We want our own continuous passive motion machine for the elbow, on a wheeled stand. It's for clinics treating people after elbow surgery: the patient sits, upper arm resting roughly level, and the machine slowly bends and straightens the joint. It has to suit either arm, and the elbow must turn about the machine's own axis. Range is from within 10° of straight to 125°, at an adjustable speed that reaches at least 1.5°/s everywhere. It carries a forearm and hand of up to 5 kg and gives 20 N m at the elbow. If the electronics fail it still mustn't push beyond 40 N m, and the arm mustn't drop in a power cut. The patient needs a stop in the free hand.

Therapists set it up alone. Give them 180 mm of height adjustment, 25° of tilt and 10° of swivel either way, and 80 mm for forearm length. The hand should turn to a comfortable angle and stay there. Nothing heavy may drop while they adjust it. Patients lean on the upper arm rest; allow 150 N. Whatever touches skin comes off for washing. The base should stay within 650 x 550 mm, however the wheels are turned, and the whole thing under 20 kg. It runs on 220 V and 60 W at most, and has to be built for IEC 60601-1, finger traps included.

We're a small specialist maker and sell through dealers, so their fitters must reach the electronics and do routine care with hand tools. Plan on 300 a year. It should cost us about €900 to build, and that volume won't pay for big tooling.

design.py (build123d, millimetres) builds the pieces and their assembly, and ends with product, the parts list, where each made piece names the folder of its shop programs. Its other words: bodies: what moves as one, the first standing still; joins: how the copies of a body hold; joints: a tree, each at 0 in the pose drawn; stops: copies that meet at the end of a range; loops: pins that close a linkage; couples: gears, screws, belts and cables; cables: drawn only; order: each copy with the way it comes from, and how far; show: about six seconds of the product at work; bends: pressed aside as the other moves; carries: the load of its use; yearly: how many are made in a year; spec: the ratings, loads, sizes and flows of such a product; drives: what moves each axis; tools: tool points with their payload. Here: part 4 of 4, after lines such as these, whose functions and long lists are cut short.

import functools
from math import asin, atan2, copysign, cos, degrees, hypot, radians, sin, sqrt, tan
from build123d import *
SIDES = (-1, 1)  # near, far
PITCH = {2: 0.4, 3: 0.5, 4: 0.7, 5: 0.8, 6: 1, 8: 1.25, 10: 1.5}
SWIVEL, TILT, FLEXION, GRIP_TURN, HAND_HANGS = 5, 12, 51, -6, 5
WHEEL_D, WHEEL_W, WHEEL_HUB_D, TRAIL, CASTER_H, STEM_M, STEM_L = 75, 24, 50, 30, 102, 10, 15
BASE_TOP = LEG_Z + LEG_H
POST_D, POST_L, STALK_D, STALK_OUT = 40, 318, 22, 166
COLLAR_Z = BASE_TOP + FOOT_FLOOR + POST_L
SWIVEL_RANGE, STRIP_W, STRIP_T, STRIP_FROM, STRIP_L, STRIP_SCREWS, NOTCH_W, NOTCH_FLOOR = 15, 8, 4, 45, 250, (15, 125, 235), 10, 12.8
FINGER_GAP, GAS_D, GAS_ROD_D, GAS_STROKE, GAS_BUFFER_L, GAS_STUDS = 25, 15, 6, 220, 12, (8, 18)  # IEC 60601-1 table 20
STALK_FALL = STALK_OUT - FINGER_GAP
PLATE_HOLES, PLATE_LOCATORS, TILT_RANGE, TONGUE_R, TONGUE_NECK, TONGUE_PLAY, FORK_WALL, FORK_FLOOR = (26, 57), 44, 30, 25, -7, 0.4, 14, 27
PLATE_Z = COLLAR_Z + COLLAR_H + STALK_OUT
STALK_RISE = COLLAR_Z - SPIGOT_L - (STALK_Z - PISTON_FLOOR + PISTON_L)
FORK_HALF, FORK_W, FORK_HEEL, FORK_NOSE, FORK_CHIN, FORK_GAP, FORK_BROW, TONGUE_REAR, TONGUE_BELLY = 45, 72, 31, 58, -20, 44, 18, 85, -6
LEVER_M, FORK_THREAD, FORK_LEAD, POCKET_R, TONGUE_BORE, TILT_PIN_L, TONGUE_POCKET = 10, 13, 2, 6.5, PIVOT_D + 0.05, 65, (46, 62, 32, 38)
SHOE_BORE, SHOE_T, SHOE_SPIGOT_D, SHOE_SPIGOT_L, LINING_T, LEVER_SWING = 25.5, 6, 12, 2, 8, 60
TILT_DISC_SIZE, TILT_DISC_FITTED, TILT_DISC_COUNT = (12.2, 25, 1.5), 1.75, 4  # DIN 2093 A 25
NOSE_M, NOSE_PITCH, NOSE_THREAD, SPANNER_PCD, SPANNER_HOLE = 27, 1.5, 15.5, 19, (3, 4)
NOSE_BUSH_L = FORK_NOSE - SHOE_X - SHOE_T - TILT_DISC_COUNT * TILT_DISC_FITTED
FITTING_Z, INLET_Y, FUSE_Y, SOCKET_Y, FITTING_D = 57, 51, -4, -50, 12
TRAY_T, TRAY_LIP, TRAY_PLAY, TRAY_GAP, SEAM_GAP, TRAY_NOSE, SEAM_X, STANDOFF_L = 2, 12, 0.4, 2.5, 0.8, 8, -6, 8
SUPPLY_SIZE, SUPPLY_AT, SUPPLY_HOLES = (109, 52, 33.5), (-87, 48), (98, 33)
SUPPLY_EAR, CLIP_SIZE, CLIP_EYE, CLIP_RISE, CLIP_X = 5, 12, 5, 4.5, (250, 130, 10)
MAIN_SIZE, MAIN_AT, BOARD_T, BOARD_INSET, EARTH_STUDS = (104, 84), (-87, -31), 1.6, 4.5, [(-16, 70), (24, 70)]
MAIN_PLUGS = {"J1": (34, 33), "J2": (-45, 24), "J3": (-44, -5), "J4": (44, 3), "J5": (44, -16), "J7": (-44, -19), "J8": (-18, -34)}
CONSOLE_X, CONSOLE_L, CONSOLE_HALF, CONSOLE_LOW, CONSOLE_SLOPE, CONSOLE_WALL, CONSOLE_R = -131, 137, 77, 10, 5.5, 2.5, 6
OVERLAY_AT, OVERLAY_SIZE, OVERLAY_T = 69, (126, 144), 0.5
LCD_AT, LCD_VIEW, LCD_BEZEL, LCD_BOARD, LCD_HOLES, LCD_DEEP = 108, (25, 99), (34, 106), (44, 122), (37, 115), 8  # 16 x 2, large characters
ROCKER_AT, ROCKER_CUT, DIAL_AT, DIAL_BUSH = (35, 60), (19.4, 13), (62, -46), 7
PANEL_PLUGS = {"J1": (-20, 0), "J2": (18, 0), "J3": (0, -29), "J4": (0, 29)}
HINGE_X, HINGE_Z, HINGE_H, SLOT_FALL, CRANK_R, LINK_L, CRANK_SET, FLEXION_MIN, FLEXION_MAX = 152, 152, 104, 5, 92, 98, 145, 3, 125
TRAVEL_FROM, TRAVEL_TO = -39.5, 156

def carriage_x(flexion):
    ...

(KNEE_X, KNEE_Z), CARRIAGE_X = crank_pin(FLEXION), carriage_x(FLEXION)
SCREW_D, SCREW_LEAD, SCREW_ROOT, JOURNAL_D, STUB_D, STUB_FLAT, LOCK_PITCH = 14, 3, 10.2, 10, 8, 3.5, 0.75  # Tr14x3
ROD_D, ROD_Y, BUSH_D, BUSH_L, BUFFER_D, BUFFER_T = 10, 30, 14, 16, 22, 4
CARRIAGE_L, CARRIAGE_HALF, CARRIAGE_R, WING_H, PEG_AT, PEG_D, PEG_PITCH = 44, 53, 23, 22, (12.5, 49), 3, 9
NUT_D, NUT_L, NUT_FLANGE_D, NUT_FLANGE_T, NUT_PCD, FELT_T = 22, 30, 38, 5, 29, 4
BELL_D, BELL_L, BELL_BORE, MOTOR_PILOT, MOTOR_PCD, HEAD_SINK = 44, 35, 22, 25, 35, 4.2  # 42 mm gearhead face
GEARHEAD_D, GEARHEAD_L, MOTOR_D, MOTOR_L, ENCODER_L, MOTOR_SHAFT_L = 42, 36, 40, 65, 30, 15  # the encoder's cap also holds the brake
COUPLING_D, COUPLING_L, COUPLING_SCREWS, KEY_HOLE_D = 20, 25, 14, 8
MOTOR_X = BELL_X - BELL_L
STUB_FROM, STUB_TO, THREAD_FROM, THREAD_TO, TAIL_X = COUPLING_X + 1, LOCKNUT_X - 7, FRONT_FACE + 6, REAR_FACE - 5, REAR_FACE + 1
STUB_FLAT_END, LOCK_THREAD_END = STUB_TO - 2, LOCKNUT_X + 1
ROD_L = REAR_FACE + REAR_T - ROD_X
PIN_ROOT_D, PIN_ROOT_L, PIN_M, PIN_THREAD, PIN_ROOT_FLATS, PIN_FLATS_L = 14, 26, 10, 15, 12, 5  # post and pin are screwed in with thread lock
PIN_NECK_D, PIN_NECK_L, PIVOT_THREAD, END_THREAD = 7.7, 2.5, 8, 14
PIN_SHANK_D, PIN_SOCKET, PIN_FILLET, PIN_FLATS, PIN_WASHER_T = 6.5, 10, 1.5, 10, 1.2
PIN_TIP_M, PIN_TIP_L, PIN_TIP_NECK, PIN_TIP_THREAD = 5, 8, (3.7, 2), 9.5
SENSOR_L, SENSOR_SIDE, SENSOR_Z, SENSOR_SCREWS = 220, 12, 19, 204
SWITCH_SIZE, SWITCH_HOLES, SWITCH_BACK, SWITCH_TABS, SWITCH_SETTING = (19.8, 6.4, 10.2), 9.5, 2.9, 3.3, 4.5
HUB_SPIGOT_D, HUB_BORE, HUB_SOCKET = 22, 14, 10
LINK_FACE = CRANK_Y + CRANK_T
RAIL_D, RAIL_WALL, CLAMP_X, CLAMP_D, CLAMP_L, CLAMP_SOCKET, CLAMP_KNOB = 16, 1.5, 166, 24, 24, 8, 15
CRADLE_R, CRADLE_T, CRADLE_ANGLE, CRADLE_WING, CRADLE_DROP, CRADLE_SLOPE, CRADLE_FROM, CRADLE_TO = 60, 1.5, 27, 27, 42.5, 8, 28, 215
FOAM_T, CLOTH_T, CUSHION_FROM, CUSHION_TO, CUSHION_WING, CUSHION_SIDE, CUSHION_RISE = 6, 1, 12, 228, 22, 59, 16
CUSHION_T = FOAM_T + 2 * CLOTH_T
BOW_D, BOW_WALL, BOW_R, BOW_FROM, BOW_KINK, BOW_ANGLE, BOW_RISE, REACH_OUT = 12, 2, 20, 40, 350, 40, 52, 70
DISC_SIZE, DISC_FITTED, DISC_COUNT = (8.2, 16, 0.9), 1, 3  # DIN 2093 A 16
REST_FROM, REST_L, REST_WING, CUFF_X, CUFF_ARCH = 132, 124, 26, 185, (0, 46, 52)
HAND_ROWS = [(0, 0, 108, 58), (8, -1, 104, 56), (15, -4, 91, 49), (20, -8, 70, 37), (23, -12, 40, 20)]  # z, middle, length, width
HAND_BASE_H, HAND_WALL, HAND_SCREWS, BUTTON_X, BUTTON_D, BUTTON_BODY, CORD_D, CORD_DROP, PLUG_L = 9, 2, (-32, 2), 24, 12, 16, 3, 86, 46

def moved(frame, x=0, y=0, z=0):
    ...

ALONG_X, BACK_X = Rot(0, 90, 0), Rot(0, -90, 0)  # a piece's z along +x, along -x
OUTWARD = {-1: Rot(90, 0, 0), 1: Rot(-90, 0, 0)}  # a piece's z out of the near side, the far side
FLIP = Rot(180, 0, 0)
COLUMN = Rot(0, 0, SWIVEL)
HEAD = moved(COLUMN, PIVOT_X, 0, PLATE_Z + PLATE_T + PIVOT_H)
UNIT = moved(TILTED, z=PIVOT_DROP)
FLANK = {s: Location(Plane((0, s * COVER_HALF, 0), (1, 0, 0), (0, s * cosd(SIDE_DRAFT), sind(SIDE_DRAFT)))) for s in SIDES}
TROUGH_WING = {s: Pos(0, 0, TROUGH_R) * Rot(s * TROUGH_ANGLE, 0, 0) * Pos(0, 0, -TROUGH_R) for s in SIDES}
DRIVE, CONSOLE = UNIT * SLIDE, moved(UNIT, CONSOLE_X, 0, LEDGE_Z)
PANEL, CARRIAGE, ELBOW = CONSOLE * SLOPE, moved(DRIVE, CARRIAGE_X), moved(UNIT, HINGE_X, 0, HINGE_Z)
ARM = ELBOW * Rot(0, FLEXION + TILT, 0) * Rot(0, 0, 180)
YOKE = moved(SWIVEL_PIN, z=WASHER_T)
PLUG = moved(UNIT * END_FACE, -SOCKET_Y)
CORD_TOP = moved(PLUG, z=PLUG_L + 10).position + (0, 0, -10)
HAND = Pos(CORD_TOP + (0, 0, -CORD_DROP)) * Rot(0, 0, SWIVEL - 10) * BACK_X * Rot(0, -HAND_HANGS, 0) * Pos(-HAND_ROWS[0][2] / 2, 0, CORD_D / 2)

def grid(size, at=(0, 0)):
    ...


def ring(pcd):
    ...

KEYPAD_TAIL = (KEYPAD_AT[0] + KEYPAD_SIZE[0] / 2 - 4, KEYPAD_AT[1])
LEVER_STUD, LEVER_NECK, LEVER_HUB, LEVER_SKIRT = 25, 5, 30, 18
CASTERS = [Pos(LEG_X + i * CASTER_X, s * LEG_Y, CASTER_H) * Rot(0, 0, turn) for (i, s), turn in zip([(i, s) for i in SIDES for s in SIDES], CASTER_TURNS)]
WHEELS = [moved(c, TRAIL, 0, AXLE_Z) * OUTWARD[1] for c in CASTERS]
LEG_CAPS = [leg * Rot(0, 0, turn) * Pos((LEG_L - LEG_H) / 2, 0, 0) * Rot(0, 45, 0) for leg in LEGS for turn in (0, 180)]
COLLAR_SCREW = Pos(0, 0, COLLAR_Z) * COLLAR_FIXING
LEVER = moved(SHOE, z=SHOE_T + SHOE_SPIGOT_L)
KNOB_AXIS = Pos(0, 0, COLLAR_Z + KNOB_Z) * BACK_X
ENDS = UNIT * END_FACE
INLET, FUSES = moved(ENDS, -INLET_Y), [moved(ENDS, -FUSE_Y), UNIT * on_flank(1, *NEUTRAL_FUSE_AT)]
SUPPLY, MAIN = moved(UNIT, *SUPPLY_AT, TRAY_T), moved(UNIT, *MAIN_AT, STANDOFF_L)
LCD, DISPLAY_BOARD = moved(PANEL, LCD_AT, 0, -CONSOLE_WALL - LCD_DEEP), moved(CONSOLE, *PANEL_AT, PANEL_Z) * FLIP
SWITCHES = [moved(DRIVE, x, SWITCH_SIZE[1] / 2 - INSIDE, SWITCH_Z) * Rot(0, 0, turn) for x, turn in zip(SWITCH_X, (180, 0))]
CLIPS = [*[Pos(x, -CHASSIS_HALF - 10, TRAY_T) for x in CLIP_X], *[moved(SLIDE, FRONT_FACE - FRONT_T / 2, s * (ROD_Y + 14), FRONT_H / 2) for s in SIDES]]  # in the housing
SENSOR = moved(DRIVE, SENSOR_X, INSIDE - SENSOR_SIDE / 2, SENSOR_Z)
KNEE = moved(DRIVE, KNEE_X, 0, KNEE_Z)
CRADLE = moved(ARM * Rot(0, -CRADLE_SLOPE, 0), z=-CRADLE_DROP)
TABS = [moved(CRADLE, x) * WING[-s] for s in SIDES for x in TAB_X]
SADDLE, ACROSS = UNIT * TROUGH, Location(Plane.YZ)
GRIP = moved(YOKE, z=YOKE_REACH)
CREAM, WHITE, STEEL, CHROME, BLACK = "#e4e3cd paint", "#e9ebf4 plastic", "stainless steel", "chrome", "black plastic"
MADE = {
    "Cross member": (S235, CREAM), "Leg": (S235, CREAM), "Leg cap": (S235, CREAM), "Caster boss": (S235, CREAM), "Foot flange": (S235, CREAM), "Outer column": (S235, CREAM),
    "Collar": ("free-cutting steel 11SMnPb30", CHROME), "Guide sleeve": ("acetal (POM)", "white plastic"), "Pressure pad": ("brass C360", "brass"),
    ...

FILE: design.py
STANDARD = {
    "Foot screw": "ISO4762 M8x12", "Collar screw, thread lock": "ISO7380 M5x8", "Fork screw": "ISO7380 M5x16", "Tilt pin set screw, thread lock": "ISO4026 M5x8",
    "Strip screw, thread lock": "ISO7380 M4x6", "Piston screw, thread lock": "ISO4762 M4x5", "Gas spring nut": "ISO4032 M6", "Hatch screw": "ISO7380 M3x8",
    "Rubber foot": "FOOT 20x10", "Plate rivet": "RIVET 2x3.5", "Clinch nut": "CLINCH M3", "Standoff": "STANDOFF M3x8", "Earth stud": "STUD M4x12", "Earth nut": "ISO4032 M4",
    "Tilt block screw, thread lock": "ISO7380 M6x16", "Chassis screw, thread lock": "ISO7380 M3x5", "Supply screw": "ISO7045 M3x12", "Supply nut": "ISO10511 M3", "Board screw": "ISO7045 M3x8", "Block screw, thread lock": "ISO7380 M5x12",
    "Rod set screw, thread lock": "ISO4026 M4x6", "Coupling set screw, thread lock": "ISO4026 M4x6", "Locknut, thread lock": "ISO4035 M10x0.75", "Motor screw": "ISO4762 M4x60", "Nut screw, thread lock": "ISO4762 M4x12",
    "Fixed bearing outer ring": "BEARING 6000", "Fixed bearing inner ring": "BEARING 6000", "Floating bearing outer ring": "BEARING 608", "Floating bearing inner ring": "BEARING 608",
    "Sensor screw": "ISO7045 M3x8", "Switch screw": "ISO4762 M2x12", "Switch nut, thread lock": "ISO4032 M2", "Bracket screw, thread lock": "ISO7380 M6x20", "Cover screw": "ISO7045 M3x8", "Cover washer": "ISO7089 M3",
    "Inlet screw": "ISO7045 M3x12", "Inlet nut": "ISO10511 M3", "Console screw": "TAPPING 2.9x9.5", "Display screw": "TAPPING 2.9x9.5", "Display board screw": "TAPPING 2.9x9.5",
    "Hand unit screw": "TAPPING 2.9x9.5", "Stud screw, thread lock": "ISO10642 M6x45", "Pivot screw, thread lock": "ISO7380 M5x16", "Tray nut": "CLINCH M4", "Tray screw, thread lock": "ISO7380 M4x8", "Grip screw, thread lock": "ISO7380 M6x16",
    "Yoke screw, thread lock": "ISO7380 M5x20", "Bow stop screw, thread lock": "ISO4026 M4x6", "Pin screw, thread lock": "ISO7380 M5x8", "Saddle screw, nylon patch": "ISO10642 M3x12",
}


def thread(male, d, start, end, pitch=None):
    ends = [[0, 0, p] if isinstance(p, (int, float)) else list(p) for p in (start, end)]
    return {"male": male, "d": d, "pitch": pitch or PITCH[d], "from": ends[0], "to": ends[1]}


def unit(name, finish, material, grams, *threads):
    return {"bought": name, "finish": finish, "material": material, "grams": grams, **({"threads": list(threads)} if threads else {})}


CASTER = "swivel caster 75 mm, 60 kg, M10 x 15 stem, the rear pair with pedal brake"
GEARMOTOR = "DC gear motor 24 V 30 W 3000 rpm, 25:1, 2 N m at 1.7 A, with Hall encoder, power-off brake 0.1 N m and suppression capacitors"
GAS_SPRING = "gas spring 15/6, 100 N, stroke 220, damped, with extension tube, end buffer and M6 studs"
CLAMP_LEVER = "adjustable clamp lever 100 with M10 x 25 stud"
POTENTIOMETER, MICROSWITCH = "slide potentiometer 10k, 200 mm stroke", "microswitch 19.8 x 10.2 x 6.4 with formed lever, 30 V 3 A"
UNITS = {
    "Caster stem": unit(CASTER, "#55595e steel", "steel", 70, thread(True, STEM_M, 0, STEM_L)),
    "Caster fork": unit(CASTER, "zinc steel", "steel", 150), "Caster pedal": unit(CASTER, "zinc steel", "steel", 35),
    "Caster hub": unit(CASTER, "#c9c227 plastic", "PP", 35), "Caster tyre": unit(CASTER, "#575c68 rubber", "TPE", 60),
    "Column knob": unit("hand knob 48 with M8 x 11 stud", "#8a7574 plastic", "bakelite", 45, thread(True, 8, 0, 11)),
    "Gas spring": unit(GAS_SPRING, "black paint", "steel", 190, thread(True, 6, 0, GAS_STUDS[0])), "Gas spring rod": unit(GAS_SPRING, CHROME, "steel", 65, thread(True, 6, 0, -GAS_STUDS[1])),
    "Gas spring lock washer": unit("serrated lock washer DIN 6798 A 6.4", "zinc steel", "spring steel", 0.4),
    "Tilt pin": unit("parallel pin ISO 8733 12 x 65", "steel", "steel", 54, thread(False, 6, 0, -12)),
    "Clamp stud": unit(CLAMP_LEVER, "blackened steel", "steel", 36, thread(True, LEVER_M, 0, LEVER_STUD)), "Clamp lever": unit(CLAMP_LEVER, BLACK, "PA6-GF30", 40),
    "Star knob": unit("star knob 36 with M6 x 8 stud", BLACK, "PA6", 18, thread(True, 6, 0, 8)),
    "Hand grip": unit("foam rubber hand grip 100 long for a 16 mm bar", "black rubber", "rubber", 30),
    "Gearmotor": unit(GEARMOTOR, "zinc steel", "steel", 670, *[thread(False, 4, (*p, 0), (*p, -10)) for p in ring(MOTOR_PCD)]),
    "Gearmotor shaft": unit(GEARMOTOR, "steel", "steel", 10),
    "Coupling": unit("jaw coupling 20 x 25, bores 8, 5 N m", "aluminium", "aluminium", 17, *[thread(False, 4, (-STUB_D / 2, 0, s * COUPLING_SCREWS / 2), (-COUPLING_D / 2, 0, s * COUPLING_SCREWS / 2)) for s in SIDES]),
    "Guide bush": unit("sintered bronze bush 10 x 14 x 16, ISO 2795", "bronze", "sintered bronze", 8),
    "Hub bush": unit("flanged polymer bush 12 x 14 x 10", "dark grey plastic", "acetal (POM)", 1),
    "Link bush": unit("flanged polymer bush 8 x 10 x 6", "dark grey plastic", "acetal (POM)", 0.4),
    "Slide potentiometer": unit(POTENTIOMETER, "#3b4f86 paint", "aluminium", 63, *[thread(False, 3, (s * SENSOR_SCREWS / 2, SENSOR_SIDE / 2, 0), (s * SENSOR_SCREWS / 2, SENSOR_SIDE / 2 - 7, 0)) for s in SIDES]),
    "Potentiometer slider": unit(POTENTIOMETER, BLACK, "acetal (POM)", 1),
    "Limit switch": unit(MICROSWITCH, BLACK, "PBT-GF30", 2), "Switch lever": {**unit(MICROSWITCH, STEEL, "stainless spring steel 301", 0.2), "flexible": True},
    "Power supply": unit("medical power supply, encapsulated, 230 V to 24 V 2.7 A 65 W", BLACK, "PBT-GF30 V0", 290),
    "Mains inlet": unit("mains inlet IEC 60320 C14, 250 V 10 A", BLACK, "PA6 V0", 10),
    "Fuse holder": unit("panel fuse holder with fuse 5 x 20, T1 A 250 V", BLACK, "PA6 V0", 7, thread(True, FITTING_D, 0, -10, 1)),
    "Hand unit socket": unit("round panel socket M12, 2 poles, 30 V", CHROME, "brass", 6, thread(True, FITTING_D, 0, -9, 1), thread(True, FITTING_D, 1.5, 6, 1)),
    "Hand unit plug": unit("round plug M12, 2 poles, with bend relief", "#3a4150 plastic", "PVC", 12, thread(False, FITTING_D, 2, 6, 1)),
    "Panel nut": unit("panel nut M12 x 1", "zinc steel", "brass", 2, thread(False, FITTING_D, 0, 3, 1)),
    "Earth lug": unit("ring terminal M4", "zinc steel", "copper", 1), "Earth lock washer": unit("serrated lock washer DIN 6798 A 4.3", "zinc steel", "spring steel", 0.1),
    "Locating pin": unit("slotted spring pin ISO 8752 4 x 8", "blackened steel", "spring steel", 0.5), "Shoe disc spring": unit("disc spring DIN 2093 A 25", "blackened steel", "spring steel", 4.4),
    "Friction washer": unit("brake lining washer 8.4 x 16 x 2", "dark brown plastic", "phenolic laminate", 0.6), "Disc spring": unit("disc spring DIN 2093 A 16", STEEL, "stainless spring steel 301", 1),
    "Pin washer": unit("large washer DIN 9021 5.3", STEEL, "stainless steel 304", 1.5),
    "Saddle spacer": unit("spacer 3.2 x 8 x 2.5", BLACK, "PA6", 0.1), "Switch washer": unit("large washer DIN 9021 2.7", "zinc steel", "steel", 0.3),
    "Cable clip": unit("self-adhesive cable clip for a 5 mm bundle", "white plastic", "PA6", 0.4), "Cord stop": unit("crimp ring for a 3 mm cord", "brass", "brass", 0.5),
    "Display": unit("LCD module 16 x 2, large characters, 5 V 40 mA", "#2f6a68 plastic", "glass", 60),
    "Keypad": unit("self-adhesive membrane keypad, 4 keys", "#6aa7dc plastic", "PET", 4),
    "Power switch": unit("snap-in rocker switch, two poles, 250 V 6 A", "#3fb39a plastic", "PA6 V0", 5),
    "Speed potentiometer": unit("rotary potentiometer 10k, 16 mm, 6 mm knurled shaft", "zinc steel", "steel", 9, thread(True, DIAL_BUSH, 0, 7, 0.75)),
    "Potentiometer nut": unit("panel nut M7 x 0.75", "zinc steel", "brass", 1, thread(False, DIAL_BUSH, 0, 2, 0.75)),
    "Speed knob": unit("skirted push-on knob 36 for a 6 mm knurled shaft", BLACK, "ABS", 8),
    "Stop button": unit("stop button, push switch, normally closed, 30 V 1 A", "#9aa0aa plastic", "PA6", 5),
    "Strap buckle": unit("welded loop buckle for 50 mm webbing", CHROME, "steel", 14),
}
PIECES = {**{name: {"folder": name.lower().replace(" ", "_"), "material": material, "finish": finish} for name, (material, finish) in MADE.items()},
          **{name: {"bought": size} for name, size in STANDARD.items()}, **UNITS}
for name in ("Pivot screw, thread lock", "Pin screw, thread lock", "Stud screw, thread lock", "Yoke screw, thread lock", "Bow stop screw, thread lock"):
    PIECES[name]["finish"] = STEEL
PIECES["Lead screw"]["threads"] = [thread(True, SCREW_D, THREAD_FROM, THREAD_TO, SCREW_LEAD), thread(True, JOURNAL_D, STUB_TO, LOCK_THREAD_END, LOCK_PITCH)]
PIECES["Lead nut"]["threads"] = [thread(False, SCREW_D, 0, NUT_L, SCREW_LEAD)]
PIECES["Carriage post"]["threads"] = [thread(True, PIN_M, -PIN_THREAD, -PIN_NECK_L), thread(False, PIN_TIP_M, PIN_ROOT_L - PIN_SOCKET, PIN_ROOT_L - PIN_SOCKET - PIN_TIP_THREAD)]
PIECES["Carriage pin"]["threads"] = [thread(True, PIN_TIP_M, -PIN_SOCKET - PIN_TIP_L, -PIN_SOCKET - PIN_TIP_NECK[1])]
PIECES["Clamp bush"]["threads"] = [thread(True, NOSE_M, 0, -NOSE_BUSH_L, NOSE_PITCH)]
PIECES["Head fork"]["threads"] = [thread(False, NOSE_M, (-FORK_NOSE, 0, 0), (NOSE_THREAD - FORK_NOSE, 0, 0), NOSE_PITCH)]
PIECES["Carriage"]["threads"] = [thread(False, PIN_M, (0, s * CARRIAGE_HALF, 0), (0, s * (ROD_Y + BUSH_D / 2), 0)) for s in SIDES]


def n(name, *numbers):
    """Copies of a piece: n("Leg", 2) is both legs, n("Leg", 2, 2) the second only."""
    first, last = (1, *numbers, 1)[:2] if len(numbers) < 2 else numbers
    return [f"{name}-{k}" for k in range(first, last + 1)]


def one(*names):
    return [f"{name}-1" for name in names]


def at(frame, x=0, y=0, z=0):
    return [round(v, 3) for v in moved(frame, x, y, z).position]


def way(frame, x=0, y=0, z=0):
    return [round(v, 5) for v in moved(frame, x, y, z).position - frame.position]


def put(copies, frame=Pos(), toward=(0, 0, 1), travel=0):
    copies = [copies] if isinstance(copies, str) else copies
    return {"put": copies, "from": way(frame, *toward), "travel": travel} if travel else {"put": copies}


def group(name, *steps):
    return {"group": name, "steps": list(steps)}


def joined(how, firsts, seconds):
    """Each of the firsts with its share of the seconds."""
    return [[a, seconds[k * len(seconds) // len(firsts)], how] for k, a in enumerate(firsts)]


X, Y, Z, NOT_X, NOT_Y, NOT_Z = (1, 0, 0), (0, 1, 0), (0, 0, 1), (-1, 0, 0), (0, -1, 0), (0, 0, -1)
NUMBERED = list(enumerate(SIDES, 1))

ON_UNIT = [*one("Tilt block", "Bottom tray", "Service tray", "Chassis", "Power supply", "Main board", "Front block", "Rear block", "Floating bearing outer ring", "Motor bell",
                "Gearmotor", "Slide potentiometer", "Cover", "Rating plate", "Mains inlet", "Hand unit socket", "Hand unit plug", "Console", "Overlay", "Display window", "Display",
                "Display board", "Keypad", "Power switch", "Speed potentiometer", "Potentiometer nut", "Speed knob", "Upper arm tray", "Upper arm pad", "Upper arm pad cloth", "Upper arm pad back", "Upper arm strap",
                "Strap buckle", "Grease hatch"),
           *[c for name in ("Earth stud", "Earth lug", "Earth lock washer", "Earth nut", "Supply screw", "Supply nut", "Guide rod", "Rod set screw, thread lock", "Fixed bearing outer ring", "Sensor screw", "Limit switch",
                            "Switch lever", "Hinge bracket", "Tie bar", "Inlet screw", "Inlet nut", "Fuse holder", "Pivot stud", "Hub cap", "Stud screw, thread lock", "Nut strip", "Upper arm pad end", "Slot guard", "Plate rivet") for c in n(name, 2)],
           *[c for name in ("Rubber foot", "Standoff", "Tilt block screw, thread lock", "Board screw", "Buffer", "Motor screw", "Switch screw", "Switch washer", "Switch nut, thread lock", "Bracket screw, thread lock",
                            "Console screw", "Display screw", "Display board screw", "Hatch screw", "Saddle spacer", "Saddle screw, nylon patch") for c in n(name, 4)],
           *[c for name in ("Clinch nut", "Cover screw", "Cover washer", "Chassis screw, thread lock") for c in n(name, 6)], *n("Cable clip", 5), *n("Block screw, thread lock", 8),
           *n("Panel nut", 3), *n("Locating pin", 4, 13)]
SERVICE_NUTS, BOTTOM_NUTS = n("Clinch nut", 6)[::3], [*n("Clinch nut", 2, 3), *n("Clinch nut", 5, 6)]
BODIES = {
    "base": one("Cross member"),
    **{f"caster {k}": [f"Caster fork-{k}", *([f"Caster pedal-{k - 2}"] if k > 2 else [])] for k in range(1, 5)},
    **{f"wheel {k}": [f"Caster hub-{k}", f"Caster tyre-{k}"] for k in range(1, 5)},
    "column": [*one("Inner column", "Guide piston", "Gas spring", "Head plate", "Head fork", "Tilt pin", "Tilt pin set screw, thread lock", "Shoe lining", "Clamp shoe", "Clamp bush"),
               *n("Shoe disc spring", TILT_DISC_COUNT), *n("Piston screw, thread lock", 2), *n("Fork screw", 4), *n("Locating pin", 2, 3), "Locating pin-14"],
    "clamp lever": one("Clamp stud", "Clamp lever"),
    "drive unit": ON_UNIT,
    "screw": [*one("Lead screw", "Locknut, thread lock", "Coupling", "Gearmotor shaft", "Floating bearing inner ring"), *n("Fixed bearing inner ring", 2), *n("Coupling set screw, thread lock", 2)],
    "carriage": [*one("Carriage", "Lead nut", "Felt wiper", "Potentiometer slider"), *n("Guide bush", 4), *n("Nut screw, thread lock", 4),
                 *[c for name in ("Carriage post", "Carriage pin", "Pin washer", "Pin screw, thread lock") for c in n(name, 2)]],
    "near link": ["Link-1", *n("Link bush", 2)],
    "far link": ["Link-2", *n("Link bush", 3, 4)],
    "forearm": [*one("Forearm tray", "Forearm pad", "Forearm pad cloth", "Forearm pad back", "Wrist band"), *[c for name in ("Hinge hub", "Crank", "Rail", "Rail clamp", "Star knob", "Bow stop screw, thread lock", "Forearm strap", "Forearm pad end") for c in n(name, 2)],
                *n("Hub bush", 4), *n("Tray nut", 4), *n("Tray screw, thread lock", 4), *[c for name in ("Elbow tab", "Tray tab", "Pivot sleeve", "Pivot screw, thread lock") for c in n(name, 2)]],
    "bow": [*one("Near bow", "Far bow", "Bow bar", "Friction washer", "Grip sleeve", "Yoke screw, thread lock"), *n("Disc spring", DISC_COUNT)],
    "grip": [*one("Grip yoke", "Grip axle", "Hand grip"), *n("Grip screw, thread lock", 2)],
    "hand unit": [*one("Hand unit base", "Hand unit shell", "Stop button", "Cord stop"), *n("Hand unit screw", 2)],
}

JOINS = [
    # The stand is MIG welded, the stainless frame TIG welded.
    *joined("weld", n("Leg", 2), one("Cross member")), *joined("weld", n("Leg cap", 4), n("Leg", 2)), *[[f"Caster boss-{k}", f"Leg-{2 - k % 2}", "weld"] for k in range(1, 5)],
    ["Outer column-1", "Foot flange-1", "weld"], ["Head plate-1", "Inner column-1", "weld"],
    *[j for name, to in (("Rail", "Hinge hub"), ("Crank", "Hinge hub"), ("Rail clamp", "Rail"), ("Elbow tab", "Rail"), ("Tray tab", "Rail")) for j in joined("weld", n(name, 2), n(to, 2))],
    *joined("weld", one("Near bow", "Far bow"), one("Bow bar")),
    ["Locating pin-1", "Foot flange-1", "press"], *joined("press", n("Locating pin", 2, 5), one("Head fork", "Tilt block")), *joined("press", n("Locating pin", 6, 13), one("Chassis")),
    ["Shoe lining-1", "Clamp shoe-1", "glue"], ["Locating pin-14", "Head fork-1", "press"],
    *joined("press", [*SERVICE_NUTS, *n("Standoff", 4), "Earth stud-1"], one("Service tray")), *joined("press", [*BOTTOM_NUTS, "Earth stud-2"], one("Bottom tray")), *joined("press", n("Tray nut", 4), one("Forearm tray")),
    *joined("glue", n("Rubber foot", 4), one("Service tray", "Bottom tray")), *joined("glue", n("Cable clip", 3), one("Bottom tray")), *joined("glue", n("Cable clip", 4, 5), one("Front block")),
    *joined("press", n("Guide bush", 4), one("Carriage")), *joined("press", n("Hub bush", 4), n("Hinge hub", 2)), *joined("press", n("Link bush", 4), n("Link", 2)),
    ["Floating bearing inner ring-1", "Lead screw-1", "press"], *[[f"Buffer-{k}", f"Guide rod-{2 - k % 2}", "press"] for k in range(1, 5)],
    *joined("glue", n("Slot guard", 2), one("Cover")), *joined("glue", one("Overlay", "Display window", "Keypad"), one("Console")),
    ["Power switch-1", "Console-1", "snap"], ["Speed knob-1", "Speed potentiometer-1", "press"], ["Hand grip-1", "Grip axle-1", "press"],
    # Each cushion is sewn shut in wipe-clean cloth. Its straps are sewn to its back and tie it to its tray, so that all comes off for washing.
    *[j for limb in ("Forearm", "Upper arm") for j in joined("sew", [*n(f"{limb} pad end", 2), f"{limb} pad back-1"], one(f"{limb} pad cloth"))],
    *joined("sew", [*n("Forearm strap", 2), "Wrist band-1"], one("Forearm pad back")), ["Upper arm strap-1", "Upper arm pad back-1", "sew"],
    *joined("tie", n("Forearm strap", 2), one("Forearm tray")), ["Upper arm strap-1", "Upper arm tray-1", "tie"], ["Upper arm strap-1", "Strap buckle-1", "tie"],
    *joined("glue", one("Forearm pad", "Upper arm pad"), one("Forearm pad cloth", "Upper arm pad cloth")),
]

HANK = Pos(CORD_TOP + (0, 0, -55))  # the spare cord is tied up here
RELEASED = {"clamp": LEVER_SWING}
JOINTS = [
    {"name": "carriage", "type": "slide", "on": "drive unit", "moves": "carriage", "at": at(CARRIAGE), "axis": way(DRIVE, *X), "range": [TRAVEL_FROM - CARRIAGE_X, TRAVEL_TO - CARRIAGE_X]},
    {"name": "screw", "type": "hinge", "on": "drive unit", "moves": "screw", "at": at(DRIVE), "axis": way(DRIVE, *X)},
    {"name": "elbow", "type": "hinge", "on": "drive unit", "moves": "forearm", "at": at(ELBOW), "axis": way(UNIT, *Y), "range": [FLEXION_MIN - FLEXION, FLEXION_MAX - FLEXION]},
    *[{"name": name, "type": "hinge", "on": "carriage", "moves": name, "at": at(CARRIAGE, y=s * LINK_FACE), "axis": way(UNIT, *Y)} for name, s in zip(("near link", "far link"), SIDES)],
    {"name": "column", "type": "turn-slide", "on": "base", "moves": "column", "at": [0, 0, COLLAR_Z], "axis": Z, "range": {"slide": [-STALK_FALL, STALK_RISE], "turn": [-SWIVEL_RANGE - SWIVEL, SWIVEL_RANGE - SWIVEL]},
     "holds_by": ["Pressure pad-1", "Inner column-1"]},
    # The lever can be screwed right out; its range here is the one stroke from locked to eased
    {"name": "clamp", "type": "screw", "on": "column", "moves": "clamp lever", "at": at(LEVER), "axis": way(LEVER, *Z), "pitch": PITCH[LEVER_M], "range": [0, LEVER_SWING]},
    {"name": "tilt", "type": "hinge", "on": "column", "moves": "drive unit", "at": at(HEAD), "axis": way(HEAD, *NOT_Y), "range": [-TILT_RANGE - TILT, TILT_RANGE - TILT], "after": RELEASED, "holds_by": ["Shoe lining-1", "Tilt block-1"]},
    {"name": "reach", "type": "slide", "on": "forearm", "moves": "bow", "at": at(ARM, CLAMP_X), "axis": way(ARM, *X), "range": [HUB_SOCKET - BOW_FROM, REACH_OUT], "holds_by": ["Star knob-1", "Near bow-1"]},
    {"name": "grip", "type": "hinge", "on": "bow", "moves": "grip", "at": at(YOKE), "axis": way(ARM, *X), "holds_by": ["Disc spring-1", "Grip yoke-1"]},
    {"name": "hand unit", "type": "ball", "on": "drive unit", "moves": "hand unit", "at": at(HAND, HAND_ROWS[0][2] / 2, 0, -CORD_D / 2), "axis": Z, "slack": True},
    *[{"name": f"caster {k}", "type": "hinge", "on": "base", "moves": f"caster {k}", "at": at(place), "axis": Z} for k, place in enumerate(CASTERS, 1)],
    *[{"name": f"wheel {k}", "type": "hinge", "on": f"caster {k}", "moves": f"wheel {k}", "at": at(place), "axis": way(place, *Z)} for k, place in enumerate(WHEELS, 1)],
]


def caster(k):
    return [f"Caster stem-{k}", *BODIES[f"caster {k}"], *BODIES[f"wheel {k}"]]


def both_sides(name, frame, travel, each=1):
    return [put(n(name, (k - 1) * each + 1, k * each), frame, (0, s, 0), travel) for k, s in NUMBERED]


def bearing(kind, k, toward, travel):
    return put([f"{kind} bearing outer ring-{k}", f"{kind} bearing inner ring-{k}"], DRIVE, toward, travel)


def cushion(limb, frame, travel):
    return [put(f"{limb} pad cloth-1"), *[put(f"{limb} {layer}-1", frame, X, travel) for layer in ("pad", "pad back")], put(f"{limb} pad end-1", frame, NOT_X, 10), put(f"{limb} pad end-2", frame, X, 10)]


def earthing(k):
    return [put(f"{name}-{k}", UNIT, Z, 20) for name in ("Earth lug", "Earth lock washer", "Earth nut")]


ORDER = [
    put("Cross member-1"),
    *[step for k, s in NUMBERED for step in (
        group(f"leg {k}", put(f"Leg-{k}"), put([f"Caster boss-{k}", f"Caster boss-{k + 2}"], toward=NOT_Z, travel=30), *[put(f"Leg cap-{j}", LEG_CAPS[j - 1], Z, 20) for j in (2 * k - 1, 2 * k)]),
        put(f"@leg {k}", toward=(0, s, 0), travel=30))],
    *[put(caster(k), toward=NOT_Z, travel=30) for k in range(1, 5)],
    group("post", put("Foot flange-1"), put("Outer column-1", travel=30), put("Locating pin-1", toward=NOT_Z, travel=15), put("Stop strip-1", travel=POST_L), put(n("Strip screw, thread lock", 3), toward=Y, travel=15)),
    put("@post", travel=30), put(n("Foot screw", 4), toward=NOT_Z, travel=40),
    group("telescope", put("Inner column-1"), put("Head plate-1", travel=20),
          group("collar", put("Collar-1"), put("Guide sleeve-1", toward=NOT_Z, travel=100)), put("@collar", toward=NOT_Z, travel=235),
          put("Pressure pad-1", KNOB_AXIS, Z, 20), put("Column knob-1", KNOB_AXIS, Z, 20), put("Guide piston-1", toward=NOT_Z, travel=40), put(n("Piston screw, thread lock", 2), COLUMN, NOT_Y, 20)),
    put("@telescope", travel=145), put("Collar screw, thread lock-1", COLLAR_SCREW, Z, 20),
    group("fork", put("Head fork-1"), put(n("Locating pin", 2, 3), toward=NOT_Z, travel=15), put("Locating pin-14", travel=25), put(one("Gas spring", "Gas spring rod"), toward=NOT_Z, travel=15)),
    put("@fork", travel=PLATE_Z - BASE_TOP + 25), put(n("Fork screw", 4), toward=NOT_Z, travel=25), *[put(name, toward=NOT_Z, travel=25) for name in one("Gas spring lock washer", "Gas spring nut")],
    group("shoe", put("Clamp shoe-1"), put("Shoe lining-1", HEAD, X, 10)), put("@shoe", HEAD, X, 100),
    group("drive unit",
          put("Bottom tray-1"), *[put(BOTTOM_NUTS[2 * k - 2 : 2 * k], UNIT * FLANK[s], NOT_Z, 10) for k, s in NUMBERED], put(["Earth stud-2", *n("Rubber foot", 3, 4)], UNIT, NOT_Z, 20), *earthing(2),
          group("chassis", put("Chassis-1"), *[put(n("Locating pin", 4 * k + 2, 4 * k + 5), UNIT, (0, s, 0), 15) for k, s in NUMBERED]),
          put("@chassis", UNIT, Z, 30), put(n("Chassis screw, thread lock", 3, 6), UNIT, NOT_Z, 15),
          group("tongue", put("Tilt block-1"), put(n("Locating pin", 4, 5), UNIT, Z, 15)),
          put("@tongue", UNIT, NOT_Z, 20), put(n("Tilt block screw, thread lock", 4), UNIT, Z, 110),
          group("drive",
                put("Front block-1"), bearing("Fixed", 2, NOT_X, 30), bearing("Fixed", 1, NOT_X, 30), put("Lead screw-1", DRIVE, X, 50), put("Locknut, thread lock-1", DRIVE, NOT_X, 25),
                put("Coupling-1", DRIVE, NOT_X, 20), put("Motor bell-1", DRIVE, NOT_X, 45), put(one("Gearmotor", "Gearmotor shaft"), DRIVE, NOT_X, 25),
                put(n("Motor screw", 4), DRIVE, X, 70), put(n("Coupling set screw, thread lock", 2), DRIVE, Z, 30),
                group("carriage", put("Carriage-1"), put(n("Guide bush", 2), DRIVE, NOT_X, 25), put(n("Guide bush", 3, 4), DRIVE, X, 25),
                      put("Felt wiper-1", DRIVE, NOT_X, 50), put("Lead nut-1", DRIVE, NOT_X, 45), put(n("Nut screw, thread lock", 4), DRIVE, NOT_X, 20)),
                put(n("Guide rod", 2), DRIVE, X, 30), put(n("Rod set screw, thread lock", 2), DRIVE, Z, 25), put(n("Buffer", 2), DRIVE, X, ROD_L),
                put("@carriage", DRIVE, X, 135), put(n("Buffer", 3, 4), DRIVE, X, 25), bearing("Floating", 1, X, 20), put("Rear block-1", DRIVE, X, 25)),
          put("@drive", UNIT, Z, 80), *both_sides("Block screw, thread lock", UNIT, 40, 4), *both_sides("Carriage post", UNIT, 45),
          put(one("Slide potentiometer", "Potentiometer slider"), DRIVE, Z, 40), put(n("Sensor screw", 2), UNIT, Y, 40),
          *[put([f"Limit switch-{k}", f"Switch lever-{k}"], DRIVE, Z, 40) for k in (1, 2)], put(n("Switch washer", 4), UNIT, NOT_Y, 40), put(n("Switch screw", 4), UNIT, NOT_Y, 40),
          put(n("Switch nut, thread lock", 4), UNIT, Y, 8), put(n("Cable clip", 5), UNIT, Z, 20),
          put(n("Tie bar", 2), UNIT, Z, 30), *both_sides("Hinge bracket", UNIT, 30), *both_sides("Bracket screw, thread lock", UNIT, 30, 2),
          group("cover",
                put("Cover-1"), *[put(f"Slot guard-{k}", UNIT * FLANK[s], NOT_Z, 10) for k, s in NUMBERED],
                put(one("Mains inlet", "Fuse holder", "Hand unit socket", "Rating plate"), ENDS, Z, 35), put([*n("Inlet screw", 2), *n("Plate rivet", 2)], ENDS, Z, 20), put([*n("Inlet nut", 2), *n("Panel nut", 2)], ENDS, NOT_Z, 30),
                put("Fuse holder-2", FUSES[1], Z, 35), put("Panel nut-3", FUSES[1], NOT_Z, 30),
                *[put(n("Saddle spacer", 2 * k - 1, 2 * k), SADDLE * TROUGH_WING[s], Z, 10) for k, s in NUMBERED], put("Upper arm tray-1", SADDLE, Z, 50),
                *[step for k, s in NUMBERED for step in (put(f"Nut strip-{k}", SADDLE, NOT_Z, 120), put(n("Saddle screw, nylon patch", 2 * k - 1, 2 * k), SADDLE * TROUGH_WING[s], Z, 20))],
                group("console", put("Console-1"), put("Display window-1", PANEL, Z, 10), put("Overlay-1", PANEL, Z, 10), put("Keypad-1", PANEL, Z, 10), put("Power switch-1", PANEL, Z, 25),
                      put(one("Display", "Speed potentiometer"), PANEL, NOT_Z, 35), put(n("Display screw", 4), PANEL, NOT_Z, 30),
                      put("Display board-1", CONSOLE, NOT_Z, 20), put(n("Display board screw", 4), CONSOLE, NOT_Z, 20),
                      put("Potentiometer nut-1", PANEL, Z, 25), put("Speed knob-1", PANEL, Z, 25)),
                put("@console", UNIT, Z, 40), put(n("Console screw", 4), UNIT, NOT_Z, 20)),
          put("@cover", UNIT, Z, 175),
          group("service tray",
                put("Service tray-1"), *[put(SERVICE_NUTS[k - 1], UNIT * FLANK[s], NOT_Z, 10) for k, s in NUMBERED], put([*n("Standoff", 4), "Earth stud-1", *n("Rubber foot", 2)], UNIT, NOT_Z, 20), *earthing(1),
                put("Power supply-1", UNIT, Z, 30), put(n("Supply screw", 2), UNIT, NOT_Z, 15), put(n("Supply nut", 2), UNIT, Z, 40), put("Main board-1", UNIT, Z, 40), put(n("Board screw", 4), UNIT, Z, 40)),
          put("@service tray", UNIT, NOT_Z, 45), put(n("Chassis screw, thread lock", 2), UNIT, NOT_Z, 15),
          *[put(n(name, 3 * k - 2, 3 * k), UNIT * FLANK[s], Z, 15) for name in ("Cover washer", "Cover screw") for k, s in NUMBERED], *both_sides("Carriage pin", UNIT, 60),
          put("Grease hatch-1", UNIT, NOT_Z, 15), put(n("Hatch screw", 4), UNIT, NOT_Z, 15)),
    {"put": ["@drive unit"], "path": [way(HEAD, 75), [0, 0, 110]]}, put("Tilt pin-1", HEAD, Y, 80), put("Tilt pin set screw, thread lock-1", HEAD, X, 45),
    *[put(name, HEAD, NOT_X, 40) for name in (*n("Shoe disc spring", TILT_DISC_COUNT), "Clamp bush-1", one("Clamp stud", "Clamp lever"))],
    group("limb frame",
          put("Forearm tray-1"), *[put(n("Tray nut", 2 * k - 1, 2 * k), TABS[2 * k - 1], Z, 10) for k in (1, 2)],
          group("forearm cushion", *cushion("Forearm", CRADLE, CUSHION_TO + 10), put("Wrist band-1", CRADLE, X, 30)), put("@forearm cushion", CRADLE, Z, 60), {"put": n("Forearm strap", 2), "in_place": "tied"},
          *[step for k, s in NUMBERED for step in (
              group(f"side frame {k}", put(f"Hinge hub-{k}"), put(f"Rail-{k}", ARM, X, 20), put(f"Crank-{k}", UNIT, (0, s, 0), 20), put(f"Rail clamp-{k}", ARM, X, 20),
                    put([f"Elbow tab-{k}", f"Tray tab-{k}"], UNIT, (0, -s, 0), 20), put(f"Hub bush-{2 * k - 1}", UNIT, (0, -s, 0), 20), put(f"Hub bush-{2 * k}", UNIT, (0, s, 0), 20),
                    put(f"Pivot stud-{k}", UNIT, (0, -s, 0), 40)),
              put(f"@side frame {k}", UNIT, (0, s, 0), 80), put(n("Tray screw, thread lock", 2 * k - 1, 2 * k), TABS[2 * k - 1], NOT_Z, 20))],
          group("bow", put("Bow bar-1"), put("Near bow-1", UNIT, NOT_Y, 30), put("Far bow-1", UNIT, Y, 30),
                *[put(name, ARM, NOT_X, 20) for name in ("Friction washer-1", "Grip yoke-1", *n("Disc spring", DISC_COUNT), "Grip sleeve-1", "Yoke screw, thread lock-1")],
                group("grip", put("Grip axle-1"), put("Hand grip-1", GRIP, Y, 110)), put("@grip", ARM, NOT_X, 40), *both_sides("Grip screw, thread lock", GRIP, 17)),
          put("@bow", ARM, X, 220), *both_sides("Star knob", UNIT, 20), *[put(f"Bow stop screw, thread lock-{k}", ARM, (0, 0, s), 15) for k, s in NUMBERED]),
    put("@limb frame", ARM, X, 150), *both_sides("Hub cap", UNIT, 20), *both_sides("Stud screw, thread lock", UNIT, 50),
    *[step for k, s in NUMBERED for step in (
        group(f"link {k}", put(f"Link-{k}"), put(n("Link bush", 2 * k - 1, 2 * k), UNIT, (0, -s, 0), 15)), put(f"@link {k}", UNIT, (0, s, 0), 20))],
    *[step for name in ("Pivot sleeve", "Pivot screw, thread lock", "Pin washer", "Pin screw, thread lock") for step in both_sides(name, UNIT, 20)],
    group("upper arm cushion", *cushion("Upper arm", SADDLE, REST_L + 10)), put("@upper arm cushion", SADDLE, Z, 60),
    put("Strap buckle-1", SADDLE, Z, 30), {"put": ["Upper arm strap-1"], "in_place": "threaded"},
    group("hand unit", put("Hand unit base-1"), put(one("Stop button", "Cord stop"), HAND, Z, 20), put("Hand unit shell-1", HAND, Z, 30), put(n("Hand unit screw", 2), HAND, NOT_Z, 20)),
    put("Hand unit plug-1", ENDS, Z, 20), put("@hand unit", HAND, Z, 40),
]


def cable(d, finish, start, *between, end):
    """From one terminal to another, each a place whose z points away from it, through points in the housing."""
    points = [start.position, *[moved(UNIT, *p).position for p in between], end.position]
    ways = [way(start, *Z), *[list(((b - a).normalized() + (c - b).normalized()).normalized()) for a, b, c in zip(points, points[1:], points[2:])], way(end, *NOT_Z)]
    return {"d": d, "finish": finish + " plastic", "through": [["drive unit", [round(v, 2) for v in p], [round(v, 3) for v in w]] for p, w in zip(points, ways)]}


def beside(k, *points):
    """The way of one wire of a bundle."""
    return [(x, y + k, z + k) for x, y, z in points]


def clipped(*clips):
    """The way forward through these clips."""
    return [tuple(moved(clip, x, 0, CLIP_RISE).position) for clip in clips for x in (CLIP_SIZE / 2, -CLIP_SIZE / 2)]


def main_plug(name, x=0, y=0):
    return moved(MAIN, MAIN_PLUGS[name][0] + x, MAIN_PLUGS[name][1] + y, BOARD_T)


def panel_plug(name):
    return moved(DISPLAY_BOARD, *PANEL_PLUGS[name], BOARD_T)


LIVE_PIN, NEUTRAL_PIN, EARTH_PIN = (moved(INLET, *p, -21) * FLIP for p in ((7, -2), (-7, -2), (0, 2)))
ROCKER_TABS = [moved(PANEL, *p, OVERLAY_T - 17) * FLIP for p in grid((7, 6), ROCKER_AT)]
MAINS_IN, DC_OUT = ([moved(SUPPLY, i * (SUPPLY_SIZE[0] / 2 - 6), s * 5, 24) for s in SIDES] for i in SIDES)
# The hand unit's cord is 1.5 m long, and reaches the patient's lap; most of it hangs in a hank.
HANK_TURNS, HANK_R, HANK_HALF = 8, 9.5, 19
HANK_TURN = [((HANK_R, 0, HANK_HALF), NOT_Z), ((HANK_R, 0, -HANK_HALF), NOT_Z), ((0, 0, -HANK_HALF - HANK_R), NOT_X), ((-HANK_R, 0, -HANK_HALF), Z), ((-HANK_R, 0, HANK_HALF), Z), ((0, 0, HANK_HALF + HANK_R), X)]
HANK_COIL = [(at(frame, *p), way(frame, *w)) for frame in (Pos(0, 0, 6 + 3 * (k % 3)) * Rot(0, 0, 180 * k / HANK_TURNS) for k in range(HANK_TURNS)) for p, w in HANK_TURN]
HANK_LOOPS = [((0, 0, 55), NOT_Z), *HANK_COIL, ((-9, 4, 20), NOT_Z), ((12, -8, -22), (0.4, -0.3, -1)), ((24, -16, -58), (0.8, -0.5, -0.3)), ((34, -23, -40), Z), ((10, -4, -10), (-0.5, 0.3, 1)), ((0, 6, 24), (-0.8, 0.6, 0.3)),
              ((-20, 18, 2), NOT_Z), ((-3, 7, -20), (0.8, -0.6, 0)), ((14, -4, 6), Z), ((8, -11, 28), (-0.7, -0.5, 0)), ((-3, -5, 14), (0, 0.3, -1)), ((0, 0, 0), NOT_Z)]

# Mains, 220 V 0.3 A, in double-insulated cores: inlet, a fuse T1 A in each core, two-pole power switch, supply. Earth runs from the inlet to a stud of its own in each tray.
# 24 V 2.7 A: supply to J1 of the main board. Behind the stop relay K1, the bridge U3 feeds the motor (1.7 A rated, 0.15 A idle) from J2.
# An ampere above idle gives 810 N on a dry screw and 1290 N on a freshly greased one, so each machine is run in, greased, and set against a torque gauge on the forearm frame:
# the trimmer RV1 to 29 N m at 51 degrees, and the controller's newtons an ampere, by which it turns back at 20 N m or less on the arm, with the frame's weight allowed for. Ageing grease only lowers both.
# The slide potentiometer sets the bridge's current limit without the controller, through a network that bends it to follow the lever:
# on the greased screw 0.27 A at full flexion, 0.36 A at 105 degrees, 0.39 A at 51, 0.44 A at 20, 0.72 A at full extension, in straight lines along the carriage's travel.
# So the drive gives the elbow 25 to 33 N m at most, and the frame's own weight adds 3.4 in extension.
# A shunt in the motor's lead, outside the bridge and with a network of its own, drops K1 at 0.04 A more.
# The limit fails low: if the potentiometer's track or the lead at either end opens, the comparator U5 takes the limit to nothing and drops K1; an open wiper brings it down to 0.31 A.
# The controller takes the position from the encoder's count, which it keeps when switched off, and drops K1 if the wiper differs from that by 3 mm.
# 5 V 0.5 A: converter U1. It feeds the controller, the motor's encoder (J3), the slide potentiometer (J4) and the display board (J8).
# The limit switches (both on J5) each open one direction's input of the bridge. No two plugs of the main board are alike. There is no fan.
# The motor's brake, 24 V 0.15 A, shares the encoder's lead to J3 and is fed through K1, so that it grips whenever K1 drops.
# The stop button (J7) is in series with the coils of K1 and of K2, which holds both in. Once they have dropped, only the start key pulls them in again.
# The controller reads K1's output back, and asks for one press of the stop button before each session.
# The display board serves the display (its J2), the keypad (J3) and the speed potentiometer (J4).
# The leads that end on the service tray are 100 longer than drawn, so that it can be lowered
CABLES = [
    cable(2.2, "brown", LIVE_PIN, (-116, 33, 56), (-124, 16, 58), end=moved(FUSES[0], -5, 0, -18) * BACK_X),

    cable(2.2, "brown", moved(FUSES[0], -1.5, 0, -25) * BACK_X, (-118, 20, 64), (-104, 48, 84), end=ROCKER_TABS[0]),
    cable(2.2, "blue", NEUTRAL_PIN, (-108, 60, 57), end=moved(FUSES[1], -5, 0, -18) * BACK_X),
    cable(2.2, "blue", moved(FUSES[1], 0, -1.5, -25) * OUTWARD[-1], (-80, 60, 80), (-96, 63, 88), end=ROCKER_TABS[1]),
    cable(2.2, "brown", ROCKER_TABS[2], (-90, 46, 80), (-112, 28, 48), (-132, 30, 40), end=MAINS_IN[0]),
    cable(2.2, "blue", ROCKER_TABS[3], (-90, 68, 78), (-112, 73, 48), (-132, 68, 40), end=MAINS_IN[1]),
    *[cable(2.2, "#b5c42a", EARTH_PIN, (-85, 56, 46 + 4 * k), (x - 28, y, 42 + 4 * k), (x - 12, y, 25), end=moved(UNIT, x - 11, y, TRAY_T + 3.6)) for k, (x, y) in enumerate(EARTH_STUDS)],
    cable(2, "red", DC_OUT[0], (-42, 30, 37), (-54, 12, 30), end=main_plug("J1", -2)),
    cable(2, "black", DC_OUT[1], (-40, 38, 42), (-48, 16, 33), end=main_plug("J1", 2)),
    *[cable(1.6, colour, moved(DRIVE, MOTOR_X - GEARHEAD_L - MOTOR_L + 5 + k, -MOTOR_D / 2) * OUTWARD[-1], (-88 + k, -36, 60), (-120 + k, -20, 38), end=main_plug("J2", 0, k)) for colour, k in (("red", 2.75), ("black", -2.75))],
    cable(3, "grey", moved(DRIVE, MOTOR_X - GEARHEAD_L - MOTOR_L - ENCODER_L / 2, 3 - MOTOR_D / 2) * OUTWARD[-1], (-96, -36, 66), (-126, -34, 42), end=main_plug("J3")),
    *[cable(1.3, colour, moved(SENSOR, -SENSOR_L / 2, 2 * k) * BACK_X, *beside(k, *clipped(CLIPS[4]), (36, 34, 88), (8, 0, 94), (-30, -32, 70)), end=main_plug("J4", 0, 2.5 * k)) for k, colour in enumerate(("red", "yellow", "black"), -1)],
    *[cable(1.3, "white", moved(SWITCHES[0], 8 * k, 0, SWITCH_BACK + SWITCH_TABS), (92 - 6 * k, -48 - k, 93), *beside(k, *clipped(CLIPS[3]), (20, -46, 76), (-34, -43, 52)), end=main_plug("J5", 0, 3.75 + 1.25 * k)) for k in SIDES],
    *[cable(1.3, "blue", moved(SWITCHES[1], 8 * k, 0, SWITCH_BACK + SWITCH_TABS), (315 + 4 * k, -57, 71), *beside(k, (325, -66, 60), (327, -69, 40), (310, -68, 10), *clipped(*CLIPS[:3]), (-22, -66, 18), (-37, -57, 30)), end=main_plug("J5", 0, 1.25 * k - 3.75)) for k in SIDES],
    cable(2.6, "black", moved(PLUG, z=-13) * FLIP, (-118, -52, 47), (-127, -51, 30), end=main_plug("J7")),
    cable(4, "grey", panel_plug("J1"), (-92, -12, 99), (-100, -48, 84), (-105, -64, 50), end=main_plug("J8")),
    cable(1, "grey", panel_plug("J2"), (-48, 14, 108), end=moved(LCD, -LCD_BOARD[0] / 2 + 3, 24, -BOARD_T) * FLIP),
    cable(0.3, "white", moved(PANEL, *KEYPAD_TAIL) * FLIP, (-47, 11, 118), (-60, 26, 106), end=panel_plug("J3")),
    cable(2.4, "grey", moved(PANEL, DIAL_AT[0] - 12, DIAL_AT[1], -CONSOLE_WALL - 2.6) * FLIP, (-77, -37, 103), end=panel_plug("J4")),
    {"d": CORD_D, "finish": "black rubber", "through": [["drive unit", at(PLUG, z=PLUG_L), way(PLUG, *Z)], *[["drive unit", at(HANK, *p), w] for p, w in HANK_LOOPS],
                                                        *[["hand unit", at(HAND, x, 0, -CORD_D / 2), way(HAND, *NOT_X)] for x in (HAND_ROWS[0][2] / 2, BUTTON_X + BUTTON_BODY / 2)]]},
]

SET = {"column.slide": 0, "column.turn": 0, "clamp": 0, "tilt": 0, "reach": 0, "grip": 0}
SHOW = [(RELEASED, 0.2), ({**RELEASED, "column.slide": -60, "tilt": -17, "reach": 25, "grip": 45}, 0.7), (RELEASED, 0.7), ({}, 0.2),
        *[({"carriage": carriage_x(angle) - CARRIAGE_X}, seconds) for angle, seconds in ((FLEXION_MIN, 1), (FLEXION_MAX - 1, 2.2), (FLEXION, 1.2))]]

product = {
    "name": "Elbow CPM machine (continuous passive motion) on a wheeled stand", "yearly": 300, "pieces": PIECES, "bodies": BODIES, "joins": JOINS, "joints": JOINTS, "order": ORDER, "cables": CABLES,
    "loops": [{"between": [name, "forearm"], "at": at(KNEE, y=s * LINK_FACE), "axis": way(UNIT, *Y)} for name, s in zip(("near link", "far link"), SIDES)],
    "couples": [{"follows": "screw", "drive": "carriage", "ratio": -360 / SCREW_LEAD, "between": ["Lead screw-1", "Lead nut-1"]}],
    "stops": [{"joint": "carriage", "at": TRAVEL_FROM - CARRIAGE_X, "between": ["Carriage-1", "Buffer-1"]}, {"joint": "carriage", "at": TRAVEL_TO - CARRIAGE_X, "between": ["Carriage-1", "Buffer-3"]},
              {"joint": "column.slide", "at": -STALK_FALL, "between": ["Gas spring-1", "Gas spring rod-1"]}, {"joint": "column.slide", "at": STALK_RISE, "between": ["Guide piston-1", "Collar-1"]},
              *[{"joint": "column.turn", "at": s * SWIVEL_RANGE - SWIVEL, "between": ["Guide piston-1", "Stop strip-1"]} for s in SIDES],
              *[{"joint": "tilt", "at": s * TILT_RANGE - TILT, "between": ["Tilt block-1", "Head fork-1"]} for s in SIDES],
              {"joint": "reach", "at": HUB_SOCKET - BOW_FROM, "between": ["Near bow-1", "Hinge hub-1"]},
              {"joint": "reach", "at": REACH_OUT, "between": ["Near bow-1", "Bow stop screw, thread lock-1"]}],
    "bends": [[lever, "Carriage-1"] for lever in n("Switch lever", 2)],
    # 120 rpm on a 3 mm lead, at its worst efficiency of 30%: 800 N takes 1.3 of the motor's 2 N m, and 1000 N 1.6; the bridge's limit keeps the elbow's torque down
    "drives": [{"joint": "carriage", "by": ["Gearmotor-1", "Gearmotor shaft-1"], "rated": 800, "peak": 1000, "speed": 6, "brake": True}],
    "tools": [{"on": "Forearm pad cloth-1", "at": at(CRADLE, 170, 0, CRADLE_T + CUSHION_T), "payload_kg": 5}],
    "show": [{"move": {**SET, **move}, "seconds": seconds} for move, seconds in SHOW],
    "carries": [{"on": ["Forearm pad cloth-1"], "newtons": 50}, {"on": ["Upper arm pad cloth-1"], "newtons": 40}],
    "spec": {"grams": 18600, "volts": 220, "watts": 60,
             "work": [{"drive": "carriage", "by": "motor", "out": "elbow", "travel": FLEXION_MAX, "newtons": 20000, "rated": 800}],  # the elbow's 20 N m
             "loads": [{"joint": "elbow", "newton_metres": 20}, {"on": "Upper arm pad cloth-1", "newtons": 150, "way": NOT_Z}]},  # a patient leans on the saddle: 40 N m on the tilt
}
